We are a toy maker with our own moulding and assembly lines, and our action range lacks a battery figure that moves by itself.
We need a walking toy robot with a dart launcher, for children's rooms and shop shelves.

1. It walks forward by itself on hard, dry indoor floors at 35 mm/s or more on fresh cells. It needs no steering or remote control. The arms move as it walks.
2. It lights up at face and chest, plays sounds, and has one on/off switch.
3. A child can turn the head and pose the arms. Forcing the arms round must not break the drive.
4. It fires one loose, soft-tipped dart at the press of a finger. The dart is at least 57 mm long and leaves with no more than 0.08 J.
5. It stands 200 to 250 mm tall. Posed for the carton with the dart loaded, it is at most 210 mm wide and 140 mm deep. Mass with cells is at most 400 g.
6. It runs on 4.5 V from AA cells (IEC LR6, up to 14.5 by 50.5 mm). The battery door opens only with a tool, and whatever fastens it stays on it.
7. Whatever a child can grip withstands the EN 71-1 pull of 90 N and twist of 0.34 N m.
8. A leg held while the toy is switched on must not stall the motor or strip a gear.
9. Our rework bench must reach board, speaker and leads without breaking anything.
10. Volume is 100,000 a year. Target cost is 6.50 euros ex works with dart, without cells and packaging.

Besides our own lines we have a toolroom, printing and painting, and regular suppliers of zinc castings, turned and headed parts, pressings, springs, wire forms, blow mouldings, rubber, textiles, electronics and motors.

---

## What the brief asks of the drive

I estimate 365 g with three alkaline cells, so the robot weighs 3.6 N: the cells are 69 g, the motor 17 g, speaker and switch 7 g, and all other pieces 272 g. At the 400 g limit it would weigh 3.9 N. The hard cases are a child's: 90 N on a foot, a held leg, an arm forced round.

## Walking without falling over

| Choice | Taken | Rejected, and why |
|---|---|---|
| Gait | Both feet stay down and shuffle on one-way wheels | Lifting each foot: the sole's inner edge is 5.4 mm outside the middle, so the body would have to sway over it at every step |
| Motors | One, for legs and arms | One per leg: dearer, and the legs drift out of step |
| Reduction | Crown gear and three spur stages | Worm: at about 40% efficiency it leaves 29 mN m at the crank; walking needs an estimated 29, and 31 at 400 g |
| Cells | Across the back | In the legs: leads flex at every stride, and there are two doors |

Each leg hangs on a 4 mm hip rod. An eccentric of 1.5 mm throw works in a closed yoke 12 mm above it, so the leg swings asin(1.5/12) = 7.2° each way. The ankle is 76 mm below the hip and moves 19 mm per half turn. The foot that swings back is locked by a ratchet and pushes the body on. The other rolls forward. One crank turn gives 38 mm. It gives 31.7 mm if the locking wheel first rolls back by a whole ratchet tooth, 12π/12 = 3.14 mm, at each half turn.

With free ankles nothing would hold the torso upright. A levelling link in each leg, 10 mm ahead of hip and ankle, makes a parallelogram that keeps sole and torso in line.

## Speed, torque and the held leg

In that worst case 35 mm/s needs 66 crank turns a minute. The 130-size motor gives 0.7 mN m at 6,950 rpm, so the reduction may be 105:1 at most. Stages of 8:24, 10:30, 10:32 and 10:36 give 104:1, which means 67 rpm and 35 to 42 mm/s.

| Axis | Needs | Gets |
|---|---|---|
| Crank | 9.5 mN m per newton at the foot (76/12 × 1.5 mm); about 29 to walk, estimated | 0.7 × 104 × 0.9⁴ = 48 mN m, or 5.0 N, before friction in the yokes |
| Arm swing | about 15 mN m (30 g at 50 mm) | a link from the leg on a 15 mm crank, 1 N |
| Neck, shoulders | hold a pose | O-rings, estimated to slip at 150 mN m |

A six-dog clutch sits between the last gear and the crankshaft. Its spring presses with 14.6 N (4.42 N/mm × 3.3 mm). Greased, it slips at 68 mN m, which puts 68/1.5 = 45 N on the yoke in mid-stride. Dry, it slips at about 120 mN m, still below the 150 mN m at which the motor stalls on tired cells.

The arm link swings each arm about 5° each way. The shoulder grips its shaft only through an O-ring, so a forced arm turns all round before it overloads the link.

## A launcher that needs its own dart

The dart pushes a captive plunger back 15 mm. The release catches a groove in the dart's own tail, so a plain stick cannot cock the spring. The spring rate is 0.36 N/mm, and its compression falls from 16.1 to 1.1 mm: ½ × 0.36 × (16.1² − 1.1²) = 46 mJ. The dart is 66.5 mm long, with a 16 mm soft cup moulded round its nose and through two windows.

## Cells, leads and sound

Three cells lie one above the other in a bay 53.6 mm wide and 44.4 mm high. Their centre line is 19.7 mm behind the middle, ahead of the rear axles at 24 mm in mid-stride. Ribs keep a reversed cell off the plus leaf. The door has two tabs and an M2 screw, held captive by a push-on washer.

The board stands in the left flank with the slide switch on it, and the speaker is in the right flank. The motor, speaker, lamps and cells each have a pair of leads with a plug. One pair passes through the neck. None enters an arm or a leg.

## Materials and processes

At 100,000 a year moulds pay for every plastic piece.

| Pieces | Material | Process and what it asks |
|---|---|---|
| Shells, door, shields, fist, muzzle, gearbox | ABS | Injection moulded; walls mostly 1.2 to 1.5 mm, halves that part on a seam, draft |
| Collar, upper arms | ABS | The same, painted silver |
| Visor, dome, shoulder lenses | PC, smoked | Injection moulded |
| Gears, clutch, eccentrics, links, shoulder shafts, wheels, ratchets, pawls, plunger, release | Acetal | Injection moulded; runs on plain holes and pins |
| Dart shaft; cup, tyres, grommet | PP; TPE | Injection moulded; cup moulded over the shaft |
| Crankshaft, axles, pins | Steel C10C | Cold headed, knurled where plastic is pressed on; crank flats ground |
| Hip and link rods | Steel 23MnB4 | Cold headed, hardened to 36 HRC |
| Springs | Spring steel | Coiled |
| Contacts | Stainless 301 | Stamped and bent, nickel plated |
| Board | FR4 | Etched and soldered |

Motor, speaker, switch, LEDs, plugs, sockets, O-rings and fasteners are bought. All 28 tapping screws are one size, 2.3 × 8.

To hold cost, left and right share the tools for feet, links, shields, upper arms and shoulder shafts.

## Closing it up

1. Gears, crank and motor go into the right gearbox half. The left half closes over them, and both rods are pressed through.
2. The legs slide onto the hip rod. The eccentrics, pressed on the crank's flats, lock them there.
3. Shoulder shafts wait on pegs on the gearbox until the torso takes them.
4. Gearbox with legs, board, speaker, collar and head go into the torso's front. The battery lead has slack to hold the back 50 mm off while it is plugged in. Five screws close the torso.
5. Each arm and shield is laid in its shoulder's front half, offered to the shaft, and closed by the back half.

The five torso screws also open it for rework. Two of them lie behind the lowest cell, so the door and cells come out first.

## Check against the brief

| Need | Verdict |
|---|---|
| 1 Walking | Speed to be tested: 35 to 42 mm/s by calculation without slip, so no margin at worst, and a ratchet with more teeth must provide some; arms swing |
| 2 Lights, sound, switch | Met by layout; the board's circuit, with its sound chip, is still to be designed |
| 3 Posing | Met by layout; head stops at 30° each way; a forced arm puts 150/15 = 10 N on its link, which buckles at about 40 N; slip torque to be tested |
| 4 Dart | Met: 66.5 mm, 0.046 J before losses |
| 5 Size, mass | Size met: 221 mm tall, about 185 wide and about 120 deep as packed; mass not shown: 365 g is an estimate only 35 g under the limit, so the pieces' masses must be added up from the model |
| 6 Cells, door | Met: 3 × 14.5 = 43.5 mm of cells in 44.4 mm, and 50.5 − 1 (cap) = 49.5 mm between end ribs 49.6 mm apart; the door's screw needs a screwdriver and stays on the door |
| 7 Pull, 90 N | **Missed at the feet and, by estimate, at the fist**, see below; fist estimated at 85 N with the shoulder held, to be tested; helmet and shields estimated at 130 N, to be tested; muzzle and all other grips to be tested |
| 7 Twist, 0.34 N m | To be tested; the neck's stop sees 340/7.2 = 47 N |
| 8 Held leg | Motor met by calculation: the clutch slips at 68 mN m, 120 dry, and the motor stalls at 150; gears not shown: the root stress of the last pair's teeth at 120/9 = 13 N has to be worked out before release |
| 9 Rework | Met for reaching them; the speaker is glued in, so changing it means cutting the glue |
| 10 Cost | Not costed, so parts, moulds and labour must still be summed against 6.50 euros; one motor, shared tools, one screw size and plain bearings serve it |

The feet are my main miss. Pulled fore or aft with the crank on dead centre, the yoke is estimated to yield at 34 N on the foot, where it sees 34 × 76/12 = 215 N. Sideways, 60 N at the floor bends the hip rod with 60 × 102 = 6,120 N mm, or 974 MPa, about all that its steel bears. A 5 mm rod would cut into the gearbox's lowest screw tube, whose centre is 5.8 mm away and whose radius is 3.6 mm, and would touch the output gear (12 − 9.5 − 2.5 = 0 mm). Pulled down at the toe, 47.5 mm ahead of the ankle, a foot bends the 2.5 mm link rod at only 15 N: the link pulls with 15 × 47.5/10 = 71.3 N, 21 mm outside the gearbox, which makes 1,496 N mm, or 975 MPa. The fist falls 5 N short.

Before release the feet need a 5 mm hip rod (748 MPa at 90 N) with room made for it at both places, but no shorter stride, which the speed can't spare. Yoke, eccentrics, crankshaft and its bearings in the gearbox must stand 90 × 76/12 = 570 N at the yoke, and the levelling links and their rod 90 × 47.5/10 = 428 N. Both arms, which are alike from shoulder to elbow, must be strengthened until fist and muzzle bear 90 N too. The model still lacks all these changes.

Ribs behind the glossy shells are 0.95 mm or more at their edge on a 1.2 mm wall, so sink marks will show. That stays open: the toy maker has yet to be asked whether they may be seen on the shelf; if not, the shells need a textured surface.

design.py (build123d, millimetres) builds the pieces and their assembly, and ends with product, the parts list, where each made piece names the folder of its shop programs. Its other words: bodies: what moves as one, the first standing still; joins: how the copies of a body hold; joints: a tree, each at 0 in the pose drawn; stops: copies that meet at the end of a range; loops: pins that close a linkage; couples: gears, screws, belts and cables; followers: pushed along until they touch; rolls: how it runs on the floor; springs: their two ends; cables: drawn only; order: each copy with the way it comes from, and how far; show: about six seconds of the product at work; along: threaded on before the wire is fixed; yearly: how many are made in a year; spec: the ratings, loads, sizes and flows of such a product; drives: what moves each axis; tools: tool points with their payload. Part 1 of 4:

FILE: design.py
"""Walking toy robot with a dart launcher. It faces -y; its own left is +x.

Torso, helmet, shoulder and leg shells are drawn from the robot's datum on the floor, with the limbs at mid-swing.
A row is one section of a flowing body: its place, its extent across, its extent along the mould's pull, and its fullness.
An outline is a list of corners (u, v) or (u, v, radius).
"""
import math
from bisect import bisect
from functools import cache
from itertools import accumulate

from build123d import *


FRONT, BACK = -1, 1
INNER, OUTER = -1, 1
BOTTOM, TOP = -1, 1
LEFT, RIGHT = SIDES = 1, -1
UP, DOWN = (Align.CENTER, Align.CENTER, Align.MIN), (Align.CENTER, Align.CENTER, Align.MAX)

# Moulding
WALL = 1.5
SKIN = 1.2  # wall of the large shells
RIB = 1.3
FIN = 0.95  # free edge of a rib behind a glossy skin: the least that fills
DRAFT = 1.5
RIB_DRAFT = 0.6
PLAY = 0.2  # on the diameter of moulded running fits
GRIP = 0.08  # interference of acetal on a knurl
ABS_GRIP = 0.03  # interference of ABS on a knurl
PIN_CHAMFER = 0.3
LEAD_IN = 0.5
SEAM_STOP = (2, 1.8)  # fins that lap a seam: height on the wall, reach into the other half
DOWEL = (1.8, 2.5, 4)  # pins of cemented halves: diameter, reach, socket
FAR = 45  # beyond every wall

# Tapping screws 2.3 x 8 and their bosses
SCREW_D = 2.3
SCREW_L = 8
SCREW_HEAD_D = 4.4
SCREW_HEAD_H = 1.9
PILOT_D = 1.9
PILOT_DEPTH = 20.5
CLEAR_D = 2.6
SINK_D = 4.8
BOSS_D = 4.8
TUBE_D = 7.2
SPIGOT_D = 3.9
SPIGOT_H = 0.8
SCREW_SEAT = 2.4

# Axes, as (y, z)
HIP = (2.5, 102)
ANKLE = (2.5, 26)
KNEE = (-2.5, 70)
SHOULDER = (0, 164)
LINK_OFFSET = 10  # the levelling link lies this far ahead of hip and ankle
CRANK_RISE = 12
FORK_LEAN = 16
THROW = 1.5
ARM_PIN = (-9, 114.5)
ROCKER_ARM = 15
CRANK_ANGLE = 55
NECK_SWING = 30
ARM_SET = {LEFT: -3.5, RIGHT: -1}
HEAD_SET = -5

# Torso rows: z, half width, front, back, fullness
CHEST = [(133, 31.6, -24, 17, 4), (143, 32.4, -27.2, 19, 4.5), (153, 33.3, -29.2, 20, 5), (162, 33.3, -29.4, 20.5, 5),
         (168, 33.3, -26.8, 20.5, 4.6), (174, 33.3, -20.8, 19, 4.4), (179, 32.8, -12.5, 14, 4.2), (181.5, 31.5, -6, 8, 4)]
BELLY = [(119, 29.1, -24.8, 15, 2.7), (126, 29.2, -25.6, 16, 2.7), (135, 30, -27.2, 16.5, 2.7),
         (147, 30.5, -28, 17, 2.7), (158, 30.3, -26.5, 17, 2.7)]
PELVIS = [(94, 27, -22.4, 15.5, 2.5), (102, 28.3, -24.6, 16.5, 2.5), (110, 29.6, -26.2, 17, 2.5),
          (118, 30.6, -26.9, 17.3, 2.5), (124.5, 30.3, -26.7, 17.3, 2.5)]
CROTCH = [(88.4, 8.5, -13, 10, 4), (91, 10.8, -17.8, 12.5, 4.5), (95, 11.3, -19.6, 13.2, 5), (99, 11.3, -20, 13.4, 5)]
CHEST_HEM = [(0, 143.5, 55), (27, 135.5), (50, 139), (50, 220), (0, 220)]
CHEST_BEVEL = 20
BRIEF = [(0, 94.8), (8, 94.8, 4), (29.5, 117.2, 2), (40, 118.6), (40, 135), (0, 135)]
CHEST_PLATE = [(0, 153.4, 30), (28.4, 148.4, 1.6), (29, 173.4, 1.6), (16, 168.4, 22), (0, 168.2)]
COLLAR_RIDGE = [(0, 170.6), (22.6, 171.4, 14), (26.6, 186), (0, 186)]
COLLAR_RIM = [(0, 171.6, 40), (19.4, 174.4, 10), (24.2, 186), (0, 186)]
PLATE_RISE = (0.7, 1.4)  # surround, face
PLATE_STEP = 1.2
BAND_RISE = 0.6
TORSO_REACH = 33  # past the chest
FLANK_X = (28.3, 36)  # from inside the flank to past it
BELLY_BANDS = [[(0, 143.6, 45), (25, 131.3, 20), (38, 127.2), (38, 133.6), (25, 138.2, 20), (0, 150.6, 45)],
               [(0, 133.6, 32), (19, 123), (29, 123), (0, 138.8, 38)]]
DOME_Z = 161.8
DOME_D = 13
DOME_BASE = -27.9
DOME_H = 4.7
DOME_EAR = (8, 4, 1.2)  # reach, width, thickness
COLLAR_Z = 178.3
COLLAR_R = 21.8
COLLAR_TILT = 13
COLLAR_TOP = 181.4
COLLAR_DIP = 5
COLLAR_LUG = (4, 1.3)  # length, height
SHELF_Z = 172
SHELF_HALF = 32.4
TORSO_SCREWS = [(27.4, 173.6), (-27.4, 173.6), (21.3, 121), (-21.3, 121), (0, 92.2)]
TORSO_STOPS = {FRONT: (127, 150), BACK: (130.5, 153)}  # heights on both flanks
KEEPER_Z = 112  # foot of the ribs behind the eccentrics' flanges
CRADLE_Z = {FRONT: (146,), BACK: (104, 131, 151)}
CRADLE_REACH = {FRONT: -16.5, BACK: 7}
CRADLE_HALF = 11.2
NECK_STOP_Y = 5.5
RAIL_Y = 4
DIVIDER = (49, 3.1, 2.1)  # length, width, height
LEAD_GROOVE = (47, 1.1)  # under the dividers; the lower one takes the black lead across: length, width
GRIP_RIB = (24, 0.5)  # length, height
VENT_Z = (140, 143.5, 147)
VENT_L = 7
VENT_W = 1.6
KEEL_X = (-6.6, 0, 6.6)
KEEL_TOP = 109
CLIPS = [(13.6, 149.5), (13.6, 134), (-13.6, 136)]  # slotted fins that keep the leads ahead of the arm links
CLIP_Y = (-19.5, -22.6)  # mouth, floor

# Battery bay for three AA cells, IEC LR6
PACK = [(0, 116.4), (28.8, 116.4, 2), (28.8, 180.8, 5), (0, 180.8)]
PACK_Y = 28.5
BAY_HALF = 26.8
BAY_H = 44.4
BAY_Z = 140.5
BAY_FLOOR = 12.5
CELL_D = 14.3
CELL_L = 50.3
CELL_PITCH = 14.7
CELL_CAP = (5.1, 1.2)  # diameter, height
DOOR_SCREW_Z = 167.3
DOOR_SCREW = (2, 6, 4, 1.6)  # ISO 7045 M2 x 6: diameter, length, head, its height
DOOR_NUT = (4, 1.6)  # ISO 4032 M2: across flats, height
RETAINER = (4, 0.5)  # push-on washer that keeps the screw in the door: diameter, thickness
DOOR_WELL = (6.4, 28, 27)  # outside, the head's seat, underside
RETAINER_Y = 24.9
NUT_SEAT_Y = 23.9
NUT_LUG = (2, 3.6, 2.2)  # thickness, width and height before staking
NUT_LUG_GAP = 2.5  # between the staked lugs, for the screw's tip
DOOR_TILT = 2.5  # lifts the well out of its pocket
DOOR_TOP = 172.4
DOOR_LAP = 1.3
LATCH_X = 9
LATCH_W = 7
LATCH_H = 2
LATCH_PLAY = 0.2
KEEP_X = 18
CELL_STOPS = {1: 2.75, -1: 1.25}  # off the end wall, at plus and at minus; only a cell's cap gets past the first to its leaf
CELL_STOP_Y = 25
TIP_RECESS = (0.5, 21, 5)  # in the end walls, for the leaves' tips: depth, its floor, reach past the outer cells' axes
STRIP = 0.2
LEAF_W = 6
BRIDGE_H = 1.5
LEAF_ROOT = 1.6
TAG_W = 3.4
TAG_SLOT = 0.9
TAG_STEM = 0.8
TAG_R = 1.2
TAG_END = 2.2
TAG_HOLE = 1
LEAF_BENDS = (12.5, 49)  # at the root and at the crest
LEAF_R = 1.2
LEAF_TIP = 2.2
LEAF_PRESS = 0.1
LEAF_FREE = 7  # bent so much further than it sits, to reach the shortest cell

# Electrics
SPEAKER_CLAW = {FRONT: (-8.5, 0, 8.5), BACK: (-5.5, 5.5)}  # its fins, above the centre
SPEAKER_AT = (-21.2, -3.5, 141)
SPEAKER_D = 28
SPEAKER_H = 5
SPEAKER_RIM = 1.1
SPEAKER_CUP = 13.5
SPEAKER_PADS = (-9, -3.1)
BOARD_X = 20.2
BOARD_Y = -2.5
BOARD_Z = 143
BOARD_SIZE = (26, 28, 1.6)
SWITCH_Y = 1.2
SWITCH_LEVER = (4, 3, 4)
SWITCH_BODY = (12.7, 6.9, 8)
SWITCH_TRAVEL = 4
SWITCH_PITCH = 4.7
SWITCH_HOLE = 1.6
LED_D = 3
LED_FLANGE = (3.8, 1)  # diameter, height
LED_H = 5.2
LED_LEADS = 4
LED_PITCH = 2.5
LED_SOCKET_D = 5.4
CHEST_LED_Y = -24.2
HEAD_LED_Y = -8.5
HEAD_LED_Z = 197
HEAD_SOCKET_L = 6.5
WIRE_D = 0.8  # 28 AWG
BATTERY_SOCKET = (7.6, 5.9, 4.8, 2)  # JST S2B-PH-K: depth, width, height, pitch
BATTERY_SOCKET_AT = (6.25, 8.3)  # its mouth, on the board's outer face
BATTERY_PINS = (6.25, 0.75)  # behind the mouth, hole
LEAD_SOCKET = (4.25, 4, 2.9, 1)  # JST SM02B-SRSS-TB
LEAD_SOCKETS_AT = {"visor lamp": (8, 10.4), "chest lamp": (8, 4.6), "motor": (8, -4.6), "speaker": (8, -10.4)}  # on the inner face
PLUG_GRIP = 2  # stands out of its socket

# Helmet rows: z, half width, front, back, fullness
HELMET = [(182, 12.6, -14, 11.5, 2.4), (186, 14.8, -15.5, 15, 2.4), (192, 17, -16.8, 18, 2.3), (199, 18.5, -17.8, 19.5, 2.2),
          (205, 18.3, -18.6, 19.5, 2.2), (211, 15.6, -15.4, 17, 2.2), (215.5, 11.2, -10, 12.5, 2.2), (218.3, 6, -4.5, 6.5, 2.2)]
VISOR = [(0, 188.4, 12), (12.1, 190.6, 0.6), (13, 195), (15.6, 199.6, 0.6), (14.6, 203.9, 0.6), (0, 203.4)]
JAW = [(0, 178), (24, 178), (24, 196), (16, 195.4), (13.4, 189.6), (0, 187.3, 12)]
JAW_RISE = 0.7
CHEEK = [(2, 192), (-11.6, 192), (-10.4, 200, 12), (-7, 206.4, 6), (2, 208.6)]  # the strap round each ear, as (y, z)
BROW = [(0, 202), (15, 202), (15.4, 205.4, 0.6), (0, 206.4)]
TRIM_RISE = 0.4
VISOR_SUNK = 0.5
VISOR_BACK = 2.9
VISOR_EDGE_Y = -7
FACE_REACH = -22
VISOR_ROOM = [(0, 184), (9.6, 184), (10.2, 191), (11.2, 195.6), (13, 200), (12.4, 206), (0, 206)]
VISOR_TAB = [(0, 186.2), (7, 186.2, 1), (7, 191), (0, 191)]
# Crest rows: distance from the seam, half width at the top and at the foot, top, foot
CREST = {FRONT: [(0, 7.2, 9.8, 219.9, 212.5), (5, 7, 9.6, 219.2, 211.5), (10, 6.6, 9, 217, 209.8), (14.5, 5.6, 7.6, 213.6, 207.4),
                 (17.6, 4.4, 5.6, 210.4, 207.1), (19.4, 2.8, 3.4, 208.6, 207.4)],
         BACK: [(0, 7.2, 9.8, 219.9, 208.5), (9, 6.8, 8.6, 219.6, 209), (18, 6, 6.8, 218.7, 210.2),
                (26, 4.8, 5, 217.6, 212.6), (34, 3, 3.1, 216.5, 215)]}
CREST_RIB = [(0, 4.8, 5.8, 220.7, 214), (5, 4.6, 5.6, 220, 213), (10, 4.1, 5, 217.8, 212),
             (14.5, 3.2, 4, 214.4, 211), (16.8, 2, 2.6, 212.2, 210.6)]
EAR_Z = 198.5
EAR = [(0, 14.5), (8, 14.5), (7.8, 19.2, 0.8), (5.9, 20.8, 0.5), (4.5, 20.9), (4.2, 21.3), (0, 21.5)]  # the centre stands proud
EAR_ROOM = [(0, 12), (6.3, 12), (6.1, 18.2), (4.8, 19.1), (0, 19.3)]
NECK_D = 10
NECK_TOP_D = 12
NECK_FLANGE_D = 15
NECK_BORE = 6.4
NECK_LUG = (6, 10)  # width, reach
RING_CORD = 1.5  # friction rings
RING_GROOVE = 1.9
RING_SQUEEZE = 0.3
GROMMET_Z = 169.4
GROMMET_L = 4.4
GROMMET_D = 6.8
GROMMET_BORE = 1.6
HELMET_SCREW = (0, 207)
HELMET_PIN_D = 1.9
HELMET_PINS = [(8.4, 185.2), (-8.4, 185.2)]

# Shoulder rows: x, bottom, top, front, back, fullness
BLOCK = [(33.8, 149, 181.5, -18.5, 17, 2.6), (37, 146.3, 186, -22.6, 21, 2.5), (43, 144.5, 190.6, -25.6, 23, 2.4), (50, 146, 191.6, -24.6, 22, 2.3),
         (57, 150, 189.5, -20.5, 18.5, 2.3), (62.5, 156, 184, -14.5, 13.5, 2.3), (65.6, 162, 177, -7.5, 7.5, 2.2)]
BLOCK_DROOP = {FRONT: -5, BACK: 3}  # how far the fullest line of each half lies above its middle
BLOCK_TRIM = [(25, 135), (34.3, 135), (67.8, 169.6), (47, 200), (25, 200)]
LENS = [(39.4, 184.6, 6.4), (39.2, 166, 30), (39.8, 155.6, 3.2), (46, 155.6, 3.6), (51.2, 168, 40), (54.2, 184.6, 6.4)]
LENS_RINGS = [((46.4, 178.4), 4.3), ((45.4, 170.3), 3.6), ((43.9, 162.6), 2.8)]  # centre, radius
LENS_RISE = (0.7, 1.4, 1.8)  # rim, crown, rings
LENS_SUNK = 0.5
LENS_PEGS = [(46.8, 177.5), (44.2, 164)]
LENS_PEG_D = 2.2
LENS_PEG_Y = -12.5
LENS_REACH = (-11, -30)
ARM_PIVOT = (51.5, 165)  # the upper arm swings sideways on this screw's post
BLOCK_SCREWS = [(44, 184), ARM_PIVOT]
SHAFT_D = 10
SHAFT_FLANGE_D = 15
SHAFT_COLLAR_D = 12
SHAFT_BORE = 5
THRUST_X = (30.2, 31.6)  # the collar that takes a pull on the arm into the flank
ROCKER_X = (12.4, 14.7)  # faces of the shaft's crank
BEARING_X = (15, 16.5)
SHAFT_FLANGE_X = 37.6
SHAFT_END = 40.8
ARM_SLOT = (8.35, 10.2)  # half width, half depth
ARM_SWING = (16, 42)  # from upright, between the ends of the slot
ARM_GUSSET = 8
RING_X = 36.6
RING_SEAT_HALF = 7.8
SHIELD_AT = (62.7, 2, 182.2)
SHIELD_LEAN = 55.6
SHIELD = [(29, 0), (28.9, 2.3), (28.4, 2.5), (28.2, 3.5, 1.2), (25.8, 7.2, 9), (19.6, 10), (18.6, 10.3),
          (18.2, 11), (14, 13.7, 14), (8.8, 14.4), (8.5, 14.8), (0, 15)]
SHIELD_ROOM = [(27.8, -1), (27.3, 2.4, 1), (25, 6.3, 8), (18, 9.3), (13.6, 12.5, 12), (0, 13.7)]
SHIELD_POST = (8.2, 13.2)
SHIELD_FIN = 2.1  # at the post's corners
SHIELD_SEAT = -2.7
SHIELD_NOTCH = (15, 1.3)  # width, depth
SHIELD_RIB = 1
SHIELD_RIB_L = 16
SHIELD_RIB_Z = (2.2, 3)
SHIELD_PLUG = -10.5
SHIELD_HOOK = -8.3

# Arms: origin at the muzzle's face, y toward the elbow
ARM_DROP = 20.5  # from the pivot to the elbow
ARM_SPREAD = {LEFT: 23, RIGHT: 29}
ELBOW_BEND = 55
FOREARM_ROLL = 30
HAND_REACH = 68.5
ARM_D = 17
ARM_BEND_R = 15
ARM_LEG = 15.5
ARM_EYE = (10.4, 14, 4.2)  # diameter, length, the tube's end under its axis
ARM_EYE_BACK_D = 12.4  # round the ring and the wider bore
ARM_RING_BORE = 4.5  # O-ring on the pivot
ARM_RING_Y = -1.15
ARM_DOWEL = 9.5  # from the elbow along each leg
FIST_DOWELS = [(-3.5, 5.6), (-3.5, -5.6)]
KEY_AF = 12  # hexagon necks of upper arm and fist
KEY_L = 1.9
KEY_FLANGE = 1.5
KEY_BORE = 8.6
FOREARM_END = HAND_REACH - ARM_LEG - 0.1
FOREARM = [(0, 5), (12.4, 5.2, 1), (14.2, 11, 10), (14.7, 15.4), (14.3, 15.9), (14.7, 17), (16.2, 24, 30),
           (16.9, 30.6), (16.4, 31.3), (16.4, 32), (17, 32.7), (17.2, 42, 40), (15.9, FOREARM_END - 0.5, 2), (0, FOREARM_END)]
FOREARM_ROOM = [(0, 6.5), (11.5, 6.7, 0.5), (13, 11.3, 8), (13.3, 17), (15, 24.2, 20),
                (15.4, 32), (16, 42, 30), (14.8, FOREARM_END - 2, 0.8), (0, FOREARM_END - WALL)]
FOREARM_PANEL = [(0, 17.6), (5.6, 17.6, 1), (7.6, 33), (7.6, 49.6, 1), (0, 49.6)]
PANEL_RISE = 0.4
FOREARM_SCREWS = [(0, 21), (0, 43)]
FIST_WRIST = 4.9
FIST_TIP = -12
FIST_HALF = 11.4
FIST_PALM = -9
FIST_BACK = 10
FINGER_W = 5.5
THUMB = [(3.6, 11.6, 1), (-3.6, 12.6, 1), (-6.8, 8.4, 1), (-5, -0.6, 1), (-0.6, -0.6, 1), (-0.6, 5.6), (3.6, 5, 1)]
# Launcher rows: y, half width, height of the flank, half width of the top, top
LAUNCHER = [(8, 14.5, 4.5, 5.6, 13.2), (11, 15.4, 5.4, 6.6, 14.4), (25.6, 15.8, 5.6, 5.8, 14.3), (26.2, 16.4, 6.2, 6.4, 14.9),
            (44, 17, 6.8, 10, 15), (50.4, 16.2, 6.4, 10, 14.6), (FOREARM_END, 14, 5.4, 8.4, 12.8)]
LAUNCHER_ROOM = [(9.5, 13.6, 4.2, 5.4, 12.4), (11.5, 14.2, 4.9, 6.1, 13.2), (26, 14.6, 5.2, 5.4, 13.1),
                 (44, 15.8, 6.3, 9.4, 13.8), (49.8, 15, 5.9, 9.4, 13.4), (FOREARM_END - WALL, 13.4, 5, 8, 11.9)]
LAUNCHER_PLATE = [(0, 29.4), (3, 29.4, 0.6), (5.4, 43.6, 0.6), (4.2, 45), (0, 45)]
LAUNCHER_BADGE = [(0, 13.2), (3.8, 13.2, 0.5), (4.8, 15.6, 0.5), (1.8, 22.2, 0.5), (0, 22.2)]
LAUNCHER_CHEEK = [(6, 41.4, 0.8), (11.2, 39, 0.8), (11, 50, 0.8), (6.6, 50, 0.8)]
LAUNCHER_RIVETS = [(8.7, 43.4), (8.7, 47.4)]
LAUNCHER_RIVET_D = 2
LAUNCHER_FINS = [(9.6, 10.5, 19.5, 12.9), (12.6, 10, 19.5, 10)]  # x, from y, to y, top
LAUNCHER_STUDS = [(38.6, 41.6), (43.4, 46.4)]  # on each flank: from y, to y
LAUNCHER_STUD = (17.6, 4)  # x, height
ROCKET_AT = (9.4, 13)
ROCKET = [(0, 30.4), (1.5, 30.5, 0.6), (1.5, 34.8), (1.9, 35), (1.9, 40.6), (0, 40.7)]
PIPE_X = 15.8
PIPE = [(0, 9.6), (2.8, 9.8, 1.2), (2.8, 16), (2.1, 16.6), (2.1, 23.6), (2.9, 24),
        (2.9, 27), (2.5, 27.4), (3, 27.8), (3, 33, 1.5), (0, 35.5)]
LAUNCHER_SCREWS = [(9.2, 19), (-9.2, 19), (0, 44.8)]
MUZZLE_D = 24
MUZZLE_STUDS = 6.7
MUZZLE_L = 11.2
MUZZLE_EAR = (13.4, 8.4, 1.6)  # reach, width, thickness
BARREL_L = 9
MUZZLE_FACE = [(11.7, 3, 1), (11, 1.2, 0.6), (9.9, 1), (9.6, 0), (8.6, 0), (8.4, 1.8), (3.8, 1.8), (3.6, 0)]
PLUNGER_D = 8.2
PLUNGER_L = 7
PLUNGER_FLOOR = 1.2
PLUNGER_TRAVEL = 15
PLUNGER_RAIL_X = 1.9
CATCH_Y = 35.5
CATCH_T = 2.6
CATCH_HALF = 4.4
CATCH_TRAVEL = 1.5
CATCH_FOOT = -11.5
CATCH_SEAT = -7
BUTTON_W = 4
BUTTON_Z = 20
BUTTON_DISH = (5.8, 14.7)  # diameter, floor
DART_D = 4.6
DART_TAIL_D = 3.4
DART_GROOVE_D = 2
DART_NOSE = -21
DART_END = 40.5
DART_NECK_D = 3.8  # inside the cup
DART_WINDOWS = [(-19.8, -17.9), (-16.7, -14.8)]  # the cup is moulded through them
DART_WINDOW_W = 1.4
DART_FLIGHT = 70  # until it is well clear of the muzzle
CUP_D = 16
CUP_NECK_D = 6.4
CUP_BEAD = (0.35, 1.8)  # height, length
CUP_NECK_Y = -14
CUP_LIP_Y = -26

# Leg rows: z, front, back, inner side, outer side, fullness of the inner and the outer half
LEG_X = 28
THIGH = [(70.6, -23.8, 3.5, 12.4, 42.6, (3.2, 2.8)), (78, -24.6, 6, 11.9, 42.2, (3.7, 2.8)), (90, -24.4, 9.6, 12.2, 40, (4, 2.7)),
         (101, -21.4, 11, 12.8, 37.8, (3.5, 2.6)), (108, -17, 9.6, 13.4, 36.2, (3.2, 2.5)), (112, -12.4, 6.6, 15.5, 34.4, (2.8, 2.4)),
         (114.6, -7.5, 2.6, 19, 31.6, (2.5, 2.3))]
KNEE_NECK = [(z, -19.8, 1, 15.4, 40.2, 2.4) for z in (63, 69, 75)]
SHIN = [(20, -19, 23, 10.6, 50.4, (2.7, 2.5)), (33, -22.2, 22.8, 10.6, 50.4, (2.6, 2.4)), (41, -22.2, 20, 11, 49.2, (2.3, 2.3)),
        (50, -20.4, 15.2, 11.8, 46.2, (2.1, 2.2)), (57, -20.8, 10.6, 12.6, 43.8, (2.2, 2.3)), (64, -23.4, 6, 13, 43.3, (2.5, 2.6)),
        (68, -21.8, 3.4, 14, 41.8, (2.6, 2.7))]
CALF = 6  # the fullest line of the shin lies behind its middle
SHIN_HEM = [(-34, 42.5), (-20.5, 40.6, 8), (-9.5, 27.6), (2.5, 24), (30, 29.5), (30, 130), (-34, 130)]
SHIN_BAND = [(-30, 44.6), (-6, 42.6, 40), (24, 46.4), (24, 56.5), (-6, 53, 40), (-30, 56)]
SHIN_BAND_RISE = 0.45
HIP_OPENING = [(-13.6, 105.8, 1), (20, 105.8), (20, 129), (-13.6, 129)]
KNEE_R = 8.2
KNEE_FACE_R = 5.4
KNEE_FACE = {INNER: 9.6, OUTER: 44.8}
ANKLE_R = 11.8
ANKLE_FACE_R = 7.6
ANKLE_DISH_R = 5.7
ANKLE_FACE = {INNER: 7.2, OUTER: 54.6}
ANKLE_RIM = {INNER: 14.5, OUTER: 45.5}
RING_LUG = (0.36, 1.1)  # four lugs on each outer disc: width as a share of its face's radius, reach
ANKLE_DISH = 0.7
KNEE_DISH = 0.5
LEG_REACH = 26
ANKLE_PEG_D = 6
ANKLE_PEG_L = 3
THIGH_PAD = [(-16.6, 79, 7.4), (1, 79, 7.4), (0, 97, 30), (1.2, 111, 6.8), (-14.4, 111, 6.8), (-14.2, 97, 30)]
PAD_AT = (38, 95)
PAD_LEAN = 9.5
PAD_H = 3.8
PAD_DISH = ((-7.8, 87), 6)  # centre, diameter
LEG_SCREWS = [(-16, 49), KNEE, (3, 89)]
LEG_STOPS = {INNER: [(84, FRONT), (100, FRONT), (38, BACK), (78, BACK)],
             OUTER: [(87, FRONT), (60, FRONT), (35, BACK), (54, BACK)]}  # height, wall
FORK_X = (12.3, 15.9)
FORK_HALF = (10.8, 8.6)  # at the root and at the bridge
FORK_TIP = 22.5
FORK_FOOT = 97.5
HIP_ROD_D = 4
HIP_ROD_L = 62
ROD_D = 2.5  # the levelling links' rod
ROD_POINT = 0.7
ROD_L = 66
BUSH_D = 7
LINK_W = 4
LINK_T = 2.4
EYE_D = 6
LINK_GUIDE_Z = 94
ARM_LINK_X = 9.5
ARM_PIN_D = 3

# Foot rows: y, half width, bottom, top, fullness of sole and upper, height of the seam
FOOT_X = 30
FOOT_ANKLE_Z = 26.4
FOOT = [(-45, 5, 11.4, 18, (2.6, 2.4), 14.2), (-42.6, 12, 6.4, 22.8, (3, 2.4), 13.4), (-37, 18.6, 2.8, 27.6, (3.5, 2.4), 11.8),
        (-29, 22.6, 1.6, 31.6, (4.2, 2.4), 9.8), (-19, 24.5, 1.5, 33.6, (5, 2.4), 8.3), (-8, 24.6, 1.5, 29.6, (5, 2.4), 7.6),
        (4, 24.2, 1.5, 25.4, (5, 2.4), 7.6), (18, 22.4, 1.5, 24.2, (5, 2.4), 7.6), (28.6, 16.4, 1.8, 20.6, (4.5, 2.4), 7.6),
        (33, 6.5, 3.6, 13.2, (3, 2.4), 7.6)]
FOOT_BAND = [(0, -36.6), (9, -36, 10), (17.6, -29.6, 4), (19.4, -23.6, 3), (22.6, -20),
             (22.6, -11), (19.6, -13), (16, -20, 4), (10, -26, 10), (0, -26.6)]
FOOT_BAND_RISE = 0.25
TOE_CAP = [(0, -40.6), (6, -40.4, 1), (7.6, -34.4, 0.5), (0, -34.6)]
TOE_CAP_RISE = 0.7
TONGUE = [(0, -23.4), (7.4, -23.4, 1), (7.4, -16.6, 1), (0, -16.6)]
TONGUE_FOOT = 28
TONGUE_TOP = 35.4  # under the shin's hem at the end of the stride
TOWER = [(0, -12.4), (13, -12.4, 2), (13, 8.6, 2), (0, 8.6)]
TOWER_FOOT = 14
TOWER_TOP = 32.6
SOLE_SCREWS = [(0, -14.2), (0, 13)]
SOLE_BOSS_Z = 8.5
SOLE_GAP = 0.08
AXLE_D = 2
AXLE_COLLAR_D = 3.2
AXLE_Y = (-29, 24)
AXLE_BEARING_X = 4.2
BLADE_X = 4  # the blades that bear on axles and pawl
BLADE_L = 3.4
LINK_PIN_L = 26.4
CHEEK_X = (1.6, 3.1)  # the cheeks that hold the link's pin
WHEEL_D = 12
WHEEL_W = 4
WHEEL_X = 6.4
WHEEL_FLOOR = 0.8  # of its blind bore, which stops on the axle's end
HUB_D = 9.5
HUB_FLANGE = (0.6, 0.9)  # height, width
TYRE_STRETCH = 0.03
RATCHET_TEETH = 12
RATCHET_R = (3.2, 4.2)  # root, tip
RATCHET_W = 3.4
PAWL_AT = (-19.5, 11)
PAWL_LIFT = 15  # to its stop; a tooth lifts it 6
PAWL_STOP = 6.5  # ahead of the pivot
PAWL_W = 3
PAWL_BEARING_X = 3.4

# Gearbox: module 0.5, 8:24 crown, then 10:30, 10:32 and 10:36
MODULE = 0.5
PINION_SHIFT = 0.2
BACKLASH = 0.1
MOTOR_TEETH = 8
CROWN_TEETH = 24
SECOND_TEETH = 30
THIRD_TEETH = 32
OUTPUT_TEETH = 36
PINION_TEETH = 10
TRAIN_ANGLES = (186, 77, 20)  # crank to third gear, to second gear, to crown
CASE = [(-15, 96.4, 3), (10.95, 96.4, 3), (10.95, 165.3, 1.5), (-17, 165.3, 1.5),
        (-19.6, 156, 3), (-19.6, 125), (-22.9, 117, 8), (-22.9, 106.5, 8)]
CASE_HALF = 9.1
CASE_WALL = 1.4
CASE_SCREWS = [(-2.9, 99.8), (-16.2, 133.6), (-14.4, 161.8)]
SEAT_L = 4  # of the gear pins in the right half
ROD_SEAT_X = (6.2, 12.1)  # the hip rod's seats in the case
LINK_SEAT_L = 2.8
CRANK_BOSS = (6, 11.9)  # diameter, face
CARRIER = (5.3, 21, 0.7)  # pegs that carry the shoulder shafts: diameter, tip, flat above the axis
END_PLAY = 0.1  # of a gear, each way
PIN_D = 2
PIN_L = 16
PIN_FLOOR = -7.3
PIN_BOSS_D = 4.2
CRANK_D = 3
CRANK_FLAT = 1.1  # from the axis; both ends have it on the same side
GEAR_SEAT_D = 3.6
CRANK_COLLAR = (5.6, 6.5, 7.5)  # diameter, from, to
CROWN_X = (1.55, 2.75, 3.9, 6.3)  # faces across the case
CROWN_TOOTH = (0.3, 1.1)  # thickness at tip and root
SECOND_X = (1, 4.2, 6.3)
THIRD_X = (-2.8, 1.6, 3.8)
OUTPUT_X = (-2.6, -0.2)
CROWN_R = (5.7, 6.8)  # inside and outside of the teeth
CLUTCH_R = (3.6, 5.4)  # dogs, disc
CLUTCH_TEETH = 6
CLUTCH_H = 0.6
CLUTCH_FLANK = 60  # from the axis
CLUTCH_DOG = 2.7  # width at the root
GREASED = 0.15  # friction of acetal in the greased case
CLUTCH_X = (-7.5, -4.4)
CLUTCH_HUB_D = 5.8
ECCENTRIC_D = 8
ECCENTRIC_X = (12.1, 16.1, 17.2)  # face, flange, end
ECCENTRIC_FLANGE_D = 10
MOTOR_D = 20.1  # size 130
MOTOR_FLATS = 15.1
MOTOR_L = 25
MOTOR_BOSS = (6.1, 1.6)  # diameter, height
MOTOR_SHAFT = (2, 9.5)  # diameter, length
MOTOR_RISE = 12.7
MOTOR_TAGS = 13.2
MOTOR_TORQUE = 0.0007  # N m at 4.5 V
MOTOR_RPM = 6950
STAGE_YIELD = 0.9
PINION_GRIP = 0.04  # on the motor's knurled shaft
MOTOR_PINION_Z = (MOTOR_RISE - MOTOR_SHAFT[1], 8.6)  # above the crown's axis; pressed flush with the shaft's tip

# Coil springs: wire, outside diameter, active coils, free length
LAUNCH_SPRING = (0.45, 5.5, 9, 23.5)
CATCH_SPRING = (0.25, 2.5, 6, 8)
CLUTCH_SPRING = (0.7, 5.5, 5, 10)
SHEAR_MODULUS = 81500  # of spring wire, MPa


def step(start, length, angle):
    """The point that lies a length from start, at an angle from +y toward +z."""
    return start[0] + length * math.cos(math.radians(angle)), start[1] + length * math.sin(math.radians(angle))


def centres(teeth):
    return MODULE * ((teeth + PINION_TEETH) / 2 + PINION_SHIFT)


CRANK = step(HIP, CRANK_RISE, 90 + FORK_LEAN)
THIRD = step(CRANK, centres(OUTPUT_TEETH), TRAIN_ANGLES[0])
SECOND = step(THIRD, centres(THIRD_TEETH), TRAIN_ANGLES[1])
CROWN = step(SECOND, centres(SECOND_TEETH), TRAIN_ANGLES[2])
MOTOR_Z = CROWN[1] + MOTOR_RISE
RATIO = CROWN_TEETH / MOTOR_TEETH * SECOND_TEETH * THIRD_TEETH * OUTPUT_TEETH / PINION_TEETH ** 3
LINK_ROD = (HIP[0] - LINK_OFFSET, HIP[1])
LINK_PIN = (ANKLE[0] - LINK_OFFSET, FOOT_ANKLE_Z)
LEG_LENGTH = HIP[1] - ANKLE[1]
ROCKER_PIN = (SHOULDER[0] - ROCKER_ARM, SHOULDER[1])
ARM_LINK_L = math.dist(ARM_PIN, ROCKER_PIN)
CELL_Y = BAY_FLOOR + CELL_D / 2
CELL_Z = [BAY_Z + k * CELL_PITCH for k in (-1, 0, 1)]
CELL_WAYS = (1, -1, 1)  # the end at which each has its plus
BAY_BOTTOM, BAY_TOP = BAY_Z - BAY_H / 2, BAY_Z + BAY_H / 2
TAG_L = TAG_STEM + math.pi / 2 * (TAG_R + STRIP / 2) + TAG_END
END_LEAVES, BRIDGE_LEAVES = [0], [-CELL_PITCH / 2, CELL_PITCH / 2]
CASE_INSIDE = CASE_HALF - CASE_WALL
CRANK_L = 2 * ECCENTRIC_X[2]
AXLE_Z = WHEEL_D / 2
AXLE_L = 2 * (WHEEL_X + WHEEL_W - WHEEL_FLOOR)
AXLE_COLLAR = (AXLE_COLLAR_D, RATCHET_W / 2, RATCHET_W / 2 + 0.7)
HIP_COLLAR = (HIP_ROD_D + 2, ROD_SEAT_X[1] - 1.2, ROD_SEAT_X[1])
LINK_COLLAR = (ROD_D + 1.5, CASE_HALF, CASE_HALF + 1)
PLUNGER_Y = BARREL_L + PLUNGER_TRAVEL
SPRING_SEAT_Y = CATCH_Y - CATCH_T / 2 - 0.2 - RIB
CATCH_FLOOR = CATCH_FOOT - CATCH_TRAVEL


# ---------------------------------------------------------------- Features
# "axes" names the directions of a feature's coordinates: with "xzy" its outline lies in x and z, and it rises along y.

def spot(axes, *values):
    return Vector(*(values[axes.index(a)] for a in "xyz"))


def tan(angle):
    return math.tan(math.radians(angle))


def both(half):
    """A symmetric outline from its half."""
    other = [(-p[0], *p[1:]) for p in reversed(half) if p[0]]
    return [p for p in half if p[0] or len(p) > 2] + other


def oblong(u0, u1, v0, v1, radius=0):
    return [(u0, v0, radius), (u1, v0, radius), (u1, v1, radius), (u0, v1, radius)]


def flipped(points):
    return [(-p[0], *p[1:]) for p in points]


def outline(points, height, axes, inset=0, tilt=0):
    """A closed wire through corners, each with its radius, drawn in by inset."""
    turn = math.copysign(1, sum(a[0] * b[1] - a[1] * b[0] for a, b in zip(points, points[1:] + points[:1])))
    place = lambda p: spot(axes, p.real, p.imag, height + tilt * abs(p.imag))
    corners = []
    for before, here, after in zip(points[-1:] + points[:-1], points, points[1:] + points[:1]):
        p = complex(*here[:2])
        a, b = ((complex(*q[:2]) - p) / abs(complex(*q[:2]) - p) for q in (before, after))
        convex = math.copysign(1, turn * (b.conjugate() * a).imag)
        half = math.acos(max(-1, min(1, (a.conjugate() * b).real))) / 2
        middle = (a + b) / abs(a + b)
        p += middle * convex * inset / math.sin(half)
        if len(here) > 2 and here[2]:
            r = max(here[2] - convex * inset, 0.1)
            corners.append([p + a * r / math.tan(half), p + middle * r * (1 / math.sin(half) - 1), p + b * r / math.tan(half)])
        else:
            corners.append([p])
    edges = []
    for corner, following in zip(corners, corners[1:] + corners[:1]):
        if len(corner) > 1:
            edges.append(Edge.make_three_point_arc(*map(place, corner)))
        edges.append(Edge.make_line(place(corner[-1]), place(following[0])))
    return Wire(edges)


def pad(points, start, end, axes="xyz", draft=1, inset=0, edge=0):
    """An outline raised from start to end. It narrows by the draft, and may end in a chamfered edge."""
    if not draft and not edge:
        return Solid.extrude(Face(outline(points, start, axes, inset)), spot(axes, 0, 0, end - start))
    narrow = inset + tan(draft) * (abs(end - start) - edge)
    levels = [(start, inset), (end - math.copysign(edge, end - start), narrow)] + [(end, narrow + edge)] * bool(edge)
    return Solid.make_loft([outline(points, h, axes, i) for h, i in levels], ruled=True)


def turned(profile, axes="xyz", at=(0, 0), side=0):
    """A profile of (radius, height) revolved about the third axis; with side, only the half on that side of the second."""
    face = Face(outline(profile, 0, axes[0] + axes[2] + axes[1]))
    way = spot(axes, 1, 0, 0).cross(spot(axes, 0, side or 1, 0))
    return Solid.revolve(face, 180 if side else 360, Axis((0, 0, 0), way)).translate(spot(axes, *at, 0))


def peg(at, diameter, start, end, axes="xyz", draft=RIB_DRAFT):
    """A round boss or hole of that diameter at start. It narrows toward end by the draft."""
    return turned([(0, start), (diameter / 2, start), (diameter / 2 - tan(draft) * abs(end - start), end), (0, end)], axes, at)


def rib(points, side, axes, start=-2):
    """A rib that grows from a half shell's wall; start is its free edge, measured from the seam."""
    return pad(points, side * start, side * FAR, axes, -RIB_DRAFT)


def flowing(rows):
    """Rows at fine, even steps on curves that pass through the given ones and never overshoot them."""
    steps = [math.hypot(b[0] - a[0], max(abs(v - u) for u, v in zip(a[1:4], b[1:4]))) for a, b in zip(rows, rows[1:])]
    rates = [[(v - u) / h for u, v in zip(a, b)] for a, b, h in zip(rows, rows[1:], steps)]
    slopes = [rates[0], *([2 * p * q / (p + q) if p * q > 0 else 0 for p, q in zip(a, b)] for a, b in zip(rates, rates[1:])), rates[-1]]
    run, fine = [0, *accumulate(steps)], []
    for i in range(801):
        s = run[-1] * i / 800
        k = min(bisect(run, s), len(steps)) - 1
        t, h = (s - run[k]) / steps[k], steps[k]
        fine.append([(1 + 2 * t) * (1 - t) ** 2 * a + t * (1 - t) ** 2 * h * p + t * t * (3 - 2 * t) * b + t * t * (t - 1) * h * q
                     for a, b, p, q in zip(rows[k], rows[k + 1], slopes[k], slopes[k + 1])])
    return fine


def arch(row, axes, lean, shear, droop, count=14):
    """One half section, from seam to seam over its crown; its flanks lean in for draft."""
    along, a0, a1, crown, full, seam = row
    high, half = crown - seam, (a1 - a0) / 2
    lean = min(lean * abs(high), 0.5 * half)
    fine = []
    for k in range(241):
        turn = math.pi * (1 - math.cos(k * math.pi / 120)) / 4 if k <= 120 else math.pi * (3 + math.cos(k * math.pi / 120)) / 4
        rise = abs(math.sin(turn)) ** (2 / full) if 0 < k < 240 else 0
        fine.append(complex((half - lean * rise) * math.copysign(abs(math.cos(turn)) ** (2 / full), math.cos(turn)) + droop * half * rise ** 2,
                            high * rise))
    run = [0, *accumulate(abs(b - a) for a, b in zip(fine, fine[1:]))]
    marks = [(bisect(run, s := run[-1] * k / count) - 1, s) for k in range(1, count)]
    points = [fine[0], *(fine[i] + (fine[i + 1] - fine[i]) * (s - run[i]) / (run[i + 1] - run[i]) for i, s in marks), fine[-1]]
    points = [spot(axes, along + shear * abs(p.imag), a0 + half + p.real, seam + p.imag) for p in points]
    ways = [spot(axes, way * shear * abs(high), -lean, way * high).normalized() * (run[-1] / count) for way in (1, -1)]
    return Wire([Edge.make_spline(points, ways, parameters=list(range(count + 1)), scale=False), Edge.make_line(points[-1], points[0])])


def hull(rows, side, axes, wall=0, ends=(True, True), droop=0, count=16, past=1):
    """Half a flowing body through rows (along, from, to, crown, fullness, seam).
    With a wall it is the room inside, which reaches past the seam and past open ends; a negative wall grows it."""
    fine = flowing(rows)
    first, last = rows[0][0], rows[-1][0]
    kept = [i for i, r in enumerate(fine) if first + max(wall, 0) * ends[0] - 1e-6 <= r[0] <= last - max(wall, 0) * ends[1] + 1e-6]
    wires = []
    for k in range(count):
        i = kept[round(k * (len(kept) - 1) / (count - 1))]
        row, a, b = list(fine[i]), fine[max(i - 30, 0)], fine[min(i + 30, 800)]
        steep = [min(math.hypot(1, (b[j] - a[j]) / (b[0] - a[0])), 3) for j in (1, 2, 3)]
        row[1:4] = row[1] + wall * steep[0], row[2] - wall * steep[1], row[3] - side * wall * steep[2]
        row[5] -= side * past * (wall > 0)
        if k in (0, count - 1) and (wall < 0 or wall and not ends[k > 0]):
            row[0] += 0.4 if k else -0.4
        shear = tan(DRAFT) * (1 - 2 * (row[0] - first) / (last - first))
        wires.append(arch(row, axes, tan(DRAFT) * max(steep[:2]), shear, droop / 23))
    return Solid.make_loft(wires)


def centred(rows, side):
    """Hull rows for one half of a symmetric body that parts on y = 0."""
    return [(z, -half, half, back if side > 0 else front, full, 0) for z, half, front, back, full in rows]


def depth_to(room, at, seam, side, axes):
    """How far a room reaches from the seam at that place."""
    start, way = spot(axes, *at, seam), spot(axes, 0, 0, side)
    return max((point - start).dot(way) for point, _ in room.find_intersection_points(Axis(start, way)))


def screw_post(at, seam, side, axes, threaded):
    """The boss that a screw cuts into, or the tube that its head sinks into."""
    return peg(at, BOSS_D if threaded else TUBE_D, seam - 2 * side, seam + side * FAR, axes, -RIB_DRAFT)


def spigot(at, seam, side, axes):
    return peg(at, SPIGOT_D, seam + 0.5 * side, seam - side * SPIGOT_H, axes, 3)


def pilot(at, seam, side, axes, depth):
    mouth, floor = seam - side * SPIGOT_H, seam + side * min(depth, PILOT_DEPTH)
    return turned([(0, mouth - side), (PILOT_D / 2 + 0.2, mouth - side), (PILOT_D / 2 + 0.2, mouth), (PILOT_D / 2, mouth + 0.3 * side),
                   (PILOT_D / 2 - tan(0.5) * abs(floor - mouth), floor), (0, floor)], axes, at)

def counterbore(at, seam, side, axes):
    """A socket for the spigot, the screw's clearance and the well for its head."""
    levels = [(0, -3), (SPIGOT_D / 2 + 0.15, -3), (SPIGOT_D / 2 + 0.05, SPIGOT_H + 0.1), (CLEAR_D / 2, SPIGOT_H + 0.1), (CLEAR_D / 2, SCREW_SEAT),
              (SINK_D / 2, SCREW_SEAT), (SINK_D / 2 + tan(RIB_DRAFT) * FAR, FAR), (0, FAR)]
    return turned([(r, seam + side * h) for r, h in levels], axes, at)


def fasten(places, seam, side, axes, threaded, room):
    """What a half shell gains and loses for its screws: spigots and pilots, or counterbores."""
    if threaded:
        return [spigot(at, seam, side, axes) for at in places], [pilot(at, seam, side, axes, depth_to(room, at, seam, side, axes) - 0.5)
            for at in places]
    return [], [counterbore(at, seam, side, axes) for at in places]


def seam_stops(room, places, seam, side, axes):
    """Fins on a half shell's wall, and their noses, which keep the other half's wall in line. A place is (a point in the room, the way to the wall)."""
    fins, noses, (high, reach) = [], [], SEAM_STOP
    for (u, v), out in places:
        rays = [Axis(spot(axes, u, v + s * FIN / 2, seam), spot(axes, out, 0, 0)) for s in (1, -1)]
        runs = [(hit - ray.position).dot(ray.direction) for ray in rays for hit, _ in room.find_intersection_points(ray)]
        wall = u + out * min(run for run in runs if run > 0)
        fins.append(pad(oblong(wall - out * high, wall + out * 0.6, v - FIN / 2, v + FIN / 2), seam - 2 * side, seam + side * FAR, axes, -RIB_DRAFT))
        noses.append(pad(oblong(wall - out * high, wall - out * 0.1, v - FIN / 2, v + FIN / 2), seam, seam - side * reach, axes, 0))
    return fins, noses


def dowel(at, side, axes, depth, pin):
    """A pin that stands on a cemented half's floor and reaches across the seam, or its socket."""
    r, reach, socket = DOWEL[0] / 2, DOWEL[1], DOWEL[2] / 2
    profile = [(0, -reach), (r - 0.3, -reach), (r - 0.02, 0.3 - reach), (r + 0.07, depth), (0, depth)] if pin else [
        (r + 0.25, 0), (socket, 0), (socket + 0.08, depth), (r - 0.02, depth), (r + 0.04, 0.3)]
    return turned([(radius, side * h) for radius, h in profile], axes, at)


def lead_in(at, diameter, face, way, axes, size=LEAD_IN):
    """The chamfer at the mouth of a bore that runs from a face in that way."""
    return turned([(0, face - way * 0.1), (diameter / 2 + size + 0.1, face - way * 0.1), (diameter / 2 - 0.1, face + way * (size + 0.1)),
                   (0, face + way * (size + 0.1))], axes, at)


def key_hole(start, end, axes):
    """The seat of a hexagon neck, with its flats across the seam."""
    flat, corner = KEY_AF / 2 + 0.05, (KEY_AF + 0.1) / math.sqrt(3)
    half = [(flat + 0.1, 0), (flat, corner / 2), (0, corner), (-flat, corner / 2)]
    return pad(half + [(-u, -v) for u, v in half], start, end, axes, 0)


def fused(first, *others):
    return first.fuse(*others)


# ---------------------------------------------------------------- Torso

def torso_bodies(side, wall=0):
    """Chest, belly, pelvis, crotch and battery pack of one half, or the rooms inside them."""
    lip = -2 * side if wall else -0.5 * side
    bevel = CHEST_BEVEL if side == FRONT else DRAFT
    chest = hull(centred(CHEST, side), side, "zxy", wall, (False, True), count=18) & pad(both(CHEST_HEM), lip, side * TORSO_REACH,
        "xzy", bevel, wall * 1.1 + tan(bevel) * (0.5 - abs(lip)))
    belly = hull(centred(BELLY, side), side, "zxy", wall, (False, False), count=8, past=1.1)
    pelvis = hull(centred(PELVIS, side), side, "zxy", wall * 1.05, count=8, past=1.2)
    crotch = hull(centred(CROTCH, side), side, "zxy", wall, (True, False), count=8, past=1.3)
    pack = [pad(both(PACK), -1.4 * bool(wall), PACK_Y - wall, "xzy", 0.7, wall)] if side == BACK else []
    return [chest, belly, pelvis & pad(both(BRIEF), lip, side * TORSO_REACH, "xzy", inset=-wall / 5), crotch, *pack]


@cache
def torso_room(side, wall=SKIN):
    with BuildPart() as room:
        for body in torso_bodies(side, wall):
            add(body)
        if side == FRONT:  # the chest plate is cored, but for the dome's seat
            seat = peg((0, DOME_Z), 2 * (DOME_EAR[0] + WALL), 0, -FAR, "xzy", -1)
            core = pad(both(CHEST_PLATE), -10, -TORSO_REACH, "xzy", inset=PLATE_STEP + wall) - seat
            add(hull(centred(CHEST, side), side, "zxy", count=18) & core)
        else:  # the battery bay's floor and walls
            add(pad(oblong(-BAY_HALF - wall - 0.8, BAY_HALF + wall + 0.8, BAY_BOTTOM - 2.4, BAY_TOP + wall), BAY_FLOOR - wall,
                    FAR, "xzy", -RIB_DRAFT), mode=Mode.SUBTRACT)
    return room.part


def torso_skin(side):
    with BuildPart() as skin:
        for body in torso_bodies(side):
            add(body)
        if side == FRONT:
            armour, face = (hull(centred(CHEST, side), side, "zxy", -rise, count=18) for rise in PLATE_RISE)
            for plate in (CHEST_PLATE, COLLAR_RIDGE):
                add(armour & pad(both(plate), 1, -TORSO_REACH, "xzy"))
            add(face & pad(both(CHEST_PLATE), 1, -TORSO_REACH, "xzy", inset=PLATE_STEP))
            add(face & pad(both(COLLAR_RIM), 1, -TORSO_REACH, "xzy"))
            ribs = hull(centred(BELLY, side), side, "zxy", -BAND_RISE, count=8)
            for band in BELLY_BANDS:
                add(ribs & pad(both(band), 1, -TORSO_REACH, "xzy", RIB_DRAFT))
    return skin.part


def torso_notches(side):
    """Openings that lie across the seam: collar, shoulder shafts and switch."""
    lever = SWITCH_LEVER[1] / 2 + 0.5, (SWITCH_LEVER[0] + SWITCH_TRAVEL) / 2 + 0.5
    return [peg((0, 0), 2 * COLLAR_R + 0.3 if side == FRONT else NECK_TOP_D + 0.6, SHELF_Z, SHELF_Z + FAR / 2, "xyz", 0),
            *(peg(SHOULDER, SHAFT_D + PLAY, s * (ROCKER_X[1] - 1), s * FLANK_X[1], "yzx", 0) for s in (1, -1)),
            pad([(SWITCH_Y - lever[1], BOARD_Z - lever[0]), (0, BOARD_Z - lever[0] - 0.15), (SWITCH_Y + lever[1], BOARD_Z - lever[0]),
                 (SWITCH_Y + lever[1], BOARD_Z + lever[0]), (0, BOARD_Z + lever[0] + 0.15), (SWITCH_Y - lever[1], BOARD_Z + lever[0])],
                *FLANK_X, "yzx", 0)]


def speaker_vents():
    return [pad([(-1, z - VENT_W / 2 - 0.1), (VENT_L, z - VENT_W / 2, 0.6), (VENT_L, z + VENT_W / 2, 0.6), (-1, z + VENT_W / 2 + 0.1)],
                -FLANK_X[0], -FLANK_X[1], "yzx", 0) for z in VENT_Z]


def stop_offset(lug, angle):
    """How far from the centre line a lug's corner stands after turning by that angle."""
    return lug[1] * math.sin(math.radians(angle)) + lug[0] / 2 * math.cos(math.radians(angle))


def torso_ribs(side):
    """Bearings, cradles and rails inside one half."""
    x, y, z = SPEAKER_AT
    shelf = rib(oblong(-SHELF_HALF, SHELF_HALF, SHELF_Z - 0.3 - RIB, SHELF_Z - 0.3), side, "xzy")
    ribs = [shelf - peg((0, 0), NECK_D + 2 * (RING_CORD - RING_SQUEEZE), SHELF_Z - 4, SHELF_Z + 4, "xyz", 0)]
    for s in (1, -1):
        ribs.append(rib(oblong(s * (BEARING_X[0] + 0.1), s * (BEARING_X[1] - 0.1), SHOULDER[1] - 8, SHELF_Z - 0.8), side, "xzy"))
        if side == FRONT:  # backs the eccentric, and is tied to the screw's boss
            keeper, (boss, top) = ECCENTRIC_X[2] + 0.5, TORSO_SCREWS[2]
            ribs.append(rib([(s * keeper, KEEPER_Z), (s * (keeper + FIN), KEEPER_Z), (s * (keeper + FIN), top - 3.2), (s * boss, top - 0.5),
                             (s * (boss - 0.5), top), (s * keeper, top - 2.9)], side, "xzy", 1))
    # Gearbox: keels that carry it and tie the crotch to the pelvis, and forked ribs on both sides
    profile = pad(CASE, -CRADLE_HALF, CRADLE_HALF, "yzx", 0, -0.15) + pad(oblong(CASE[0][0], CASE[1][0] - 3, CASE[0][1] - 0.15, KEEL_TOP + 1),
        -CRADLE_HALF, CRADLE_HALF, "yzx", 0)
    ribs += [rib(oblong(at - FIN / 2, at + FIN / 2, CROTCH[0][0] + 0.6, KEEL_TOP), side, "xzy") - profile for at in KEEL_X]
    envelope = pad(oblong(-CASE_HALF - 0.05, CASE_HALF + 0.05, CASE[0][1], CASE[2][1]),
                   CASE[1][0] + 0.1 if side == BACK else CASE[4][0] - 0.1, 0, "xzy", -1)
    ribs += [rib(oblong(-CRADLE_HALF, CRADLE_HALF, h - FIN / 2, h + FIN / 2), side, "xzy", abs(CRADLE_REACH[side])) - envelope
             for h in CRADLE_Z[side]]
    # A grooved claw for the speaker's rim
    slot = lambda r, x0, x1: peg((y, z), 2 * r, x0, x1, "yzx", 0) if side == BACK else pad([(y - r, z - r, r - 0.2), (4, z - r - 0.4),
        (4, z + r + 0.4), (y - r, z + r, r - 0.2)], x0, x1, "yzx", 0)
    for h in SPEAKER_CLAW[side]:
        claw = rib(oblong(x - 1.6, x + SPEAKER_RIM + 1.6, z + h - FIN / 2, z + h + FIN / 2), side, "xzy", RAIL_Y + 2)
        ribs.append(claw.cut(slot(SPEAKER_D / 2 - 1.4, x - 3, x + 5), slot(SPEAKER_D / 2 + 0.1, x - 0.05, x + SPEAKER_RIM + 0.1)))
    # Channels for the board's edges, and a fin at each end
    w, h, t = BOARD_SIZE
    for s in (1, -1):
        lip, edge = BOARD_Z + s * (h / 2 - 1), BOARD_Z + s * (h / 2 + 0.25)
        channel = rib(oblong(BOARD_X - 0.25 - FIN, BOARD_X + t + 0.25 + FIN, lip, edge + s * FIN), side, "xzy", RAIL_Y)
        ribs.append(channel - pad(oblong(BOARD_X - 0.2, BOARD_X + t + 0.2, lip - s, edge - s * 0.05), side * (RAIL_Y - 1), side * FAR, "xzy", RIB_DRAFT))
    ribs.append(rib(oblong(BOARD_X - 1, BOARD_X + t + 1, BOARD_Z - 3 - FIN, BOARD_Z - 3), side, "xzy", side * BOARD_Y + w / 2 + 0.1))
    if side == FRONT:
        for at, h in CLIPS:
            clip = rib(oblong(at - FIN / 2, at + FIN / 2, h - 2, h + 2), side, "xzy", -CLIP_Y[0])
            ribs.append(clip - pad(oblong(at - 2, at + 2, h - 0.55, h + 0.55), CLIP_Y[0] + 1, CLIP_Y[1], "xzy", RIB_DRAFT))
    # Under the shelf: they carry the head, hold the gearbox down and, at the back, stop the neck
    stop = stop_offset(NECK_LUG, NECK_SWING) + 0.05
    ribs += [rib(oblong(s * stop, s * (stop + (RIB if side == BACK else FIN)), CASE[2][1] + 0.2, SHELF_Z - 0.8), side, "xzy", NECK_STOP_Y) for s in (1, -1)]
    if side == BACK:
        ribs.append(rib(oblong(-DOOR_WELL[0] / 2 - SKIN, DOOR_WELL[0] / 2 + SKIN, BAY_TOP + 1, SHELF_Z - 0.1), side, "xzy",
                        NUT_SEAT_Y - DOOR_NUT[1]))  # for the door's nut
        keeper = SHELF_Z + COLLAR_LUG[1] + 0.15
        ribs += [rib(oblong(s * (COLLAR_R - 3), s * (TORSO_SCREWS[0][0] - 2), keeper, keeper + FIN), side, "xzy", 0.3)
                 for s in (1, -1)]  # over the collar's lugs
    return ribs + [screw_post(at, 0, side, "xzy", side == FRONT) for at in TORSO_SCREWS]


def torso_stops(side):
    return seam_stops(torso_room(side), [((0, z), s) for z in TORSO_STOPS[side] for s in (1, -1)], 0, side, "xzy")


def make_torso_front():
    fins, noses = torso_stops(FRONT)
    with BuildPart() as room:
        add(torso_room(FRONT))
        add(torso_ribs(FRONT) + fins, mode=Mode.SUBTRACT)
    spigots, pilots = fasten(TORSO_SCREWS, 0, FRONT, "xzy", True, torso_room(FRONT))
    with BuildPart() as shell:
        add(torso_skin(FRONT))
        add(room.part, mode=Mode.SUBTRACT)
        add(spigots + noses)
        add(torso_notches(FRONT) + pilots, mode=Mode.SUBTRACT)
        for cut in dome_seat():
            add(cut, mode=Mode.SUBTRACT)
    return shell.part


def dome_seat():
    """The dome's bore, and the pocket behind it for its ears."""
    reach, width, thick = DOME_EAR
    return [peg((0, DOME_Z), DOME_D + 0.2, -20, -34, "xzy"),
            pad(oblong(-reach - 0.2, reach + 0.2, DOME_Z - width / 2 - 0.2, DOME_Z + width / 2 + 0.2), -20, DOME_BASE - thick / 2, "xzy")]


def battery_bay():
    """The bay's hollow, with ridges between the cells.
    Ribs beside the leaves stop a cell before it overbends them, and keep a reversed one off the plus leaf."""
    length, width, height = DIVIDER
    depth, floor, reach = TIP_RECESS
    with BuildPart() as bay:
        add(pad(oblong(-BAY_HALF, BAY_HALF, BAY_BOTTOM, BAY_TOP, 0.5), BAY_FLOOR, PACK_Y + 3, "xzy", -RIB_DRAFT))
        add(pad(oblong(-BAY_HALF - depth, BAY_HALF + depth, CELL_Z[0] - reach, CELL_Z[2] + reach, 0.3), floor, PACK_Y + 3, "xzy", -RIB_DRAFT))
        for s in (1, -1):
            z = BAY_Z + s * CELL_PITCH / 2
            add(pad(oblong(-length / 2, length / 2, z - width / 2, z + width / 2), BAY_FLOOR - 1, BAY_FLOOR + height, "xzy", 2), mode=Mode.SUBTRACT)
            for z, plus in zip(CELL_Z, CELL_WAYS):
                bridge = BAY_Z - s * CELL_PITCH / 2
                free = (1, -1) if abs(z - bridge) > CELL_PITCH else (math.copysign(1, z - bridge),)
                face = BAY_HALF - CELL_STOPS[s * plus] - tan(RIB_DRAFT) * (CELL_D / 2 + 1)
                add([pad(oblong(s * face, s * (BAY_HALF + 1.5), z + k * (LEAF_W / 2 + 0.05), z + k * (LEAF_W / 2 + RIB)), BAY_FLOOR - 1, CELL_STOP_Y,
                         "xzy", RIB_DRAFT, edge=0.4) for k in free], mode=Mode.SUBTRACT)
    return bay.part


def lead_grooves():
    length, width = LEAD_GROOVE
    return [pad(oblong(-length / 2, length / 2, z - width / 2, z + width / 2), BAY_FLOOR - SKIN - 0.1, BAY_FLOOR + DIVIDER[2] - 1, "xzy", 1)
            for z in (BAY_Z - CELL_PITCH / 2, BAY_Z + CELL_PITCH / 2)]


def door_seat():
    """From outside: the pocket for the door's well and the nest of the retainer. From inside: the screw's hole and the nut's hexagon."""
    at, corner = (0, DOOR_SCREW_Z), (DOOR_NUT[0] - 0.06) / math.sqrt(3)
    return [peg(at, DOOR_WELL[0] + 0.4, RETAINER_Y + RETAINER[1], PACK_Y + 1, "xzy", -1), peg(at, RETAINER[0] + 0.2, RETAINER_Y, PACK_Y, "xzy", -1),
            peg(at, DOOR_SCREW[0] + 0.3, NUT_SEAT_Y - 1, RETAINER_Y + 0.2, "xzy", 0),
            pad([step(at, corner, 60 * k) for k in range(6)], NUT_SEAT_Y, NUT_SEAT_Y - DOOR_NUT[1] - 0.5, "xzy", 0)]


def nut_lugs(staked):
    """Two lugs beside the nut's corners, heat-staked over them once the nut is in."""
    thick, width, high = NUT_LUG
    face, outer = NUT_SEAT_Y - DOOR_NUT[1], DOOR_WELL[0] / 2 + SKIN
    inner = NUT_LUG_GAP / 2 if staked else outer - thick
    return [pad(oblong(s * inner, s * outer, DOOR_SCREW_Z - width / 2, DOOR_SCREW_Z + width / 2),
                face, face - high * thick / (outer - inner), "xzy", RIB_DRAFT) for s in (1, -1)]
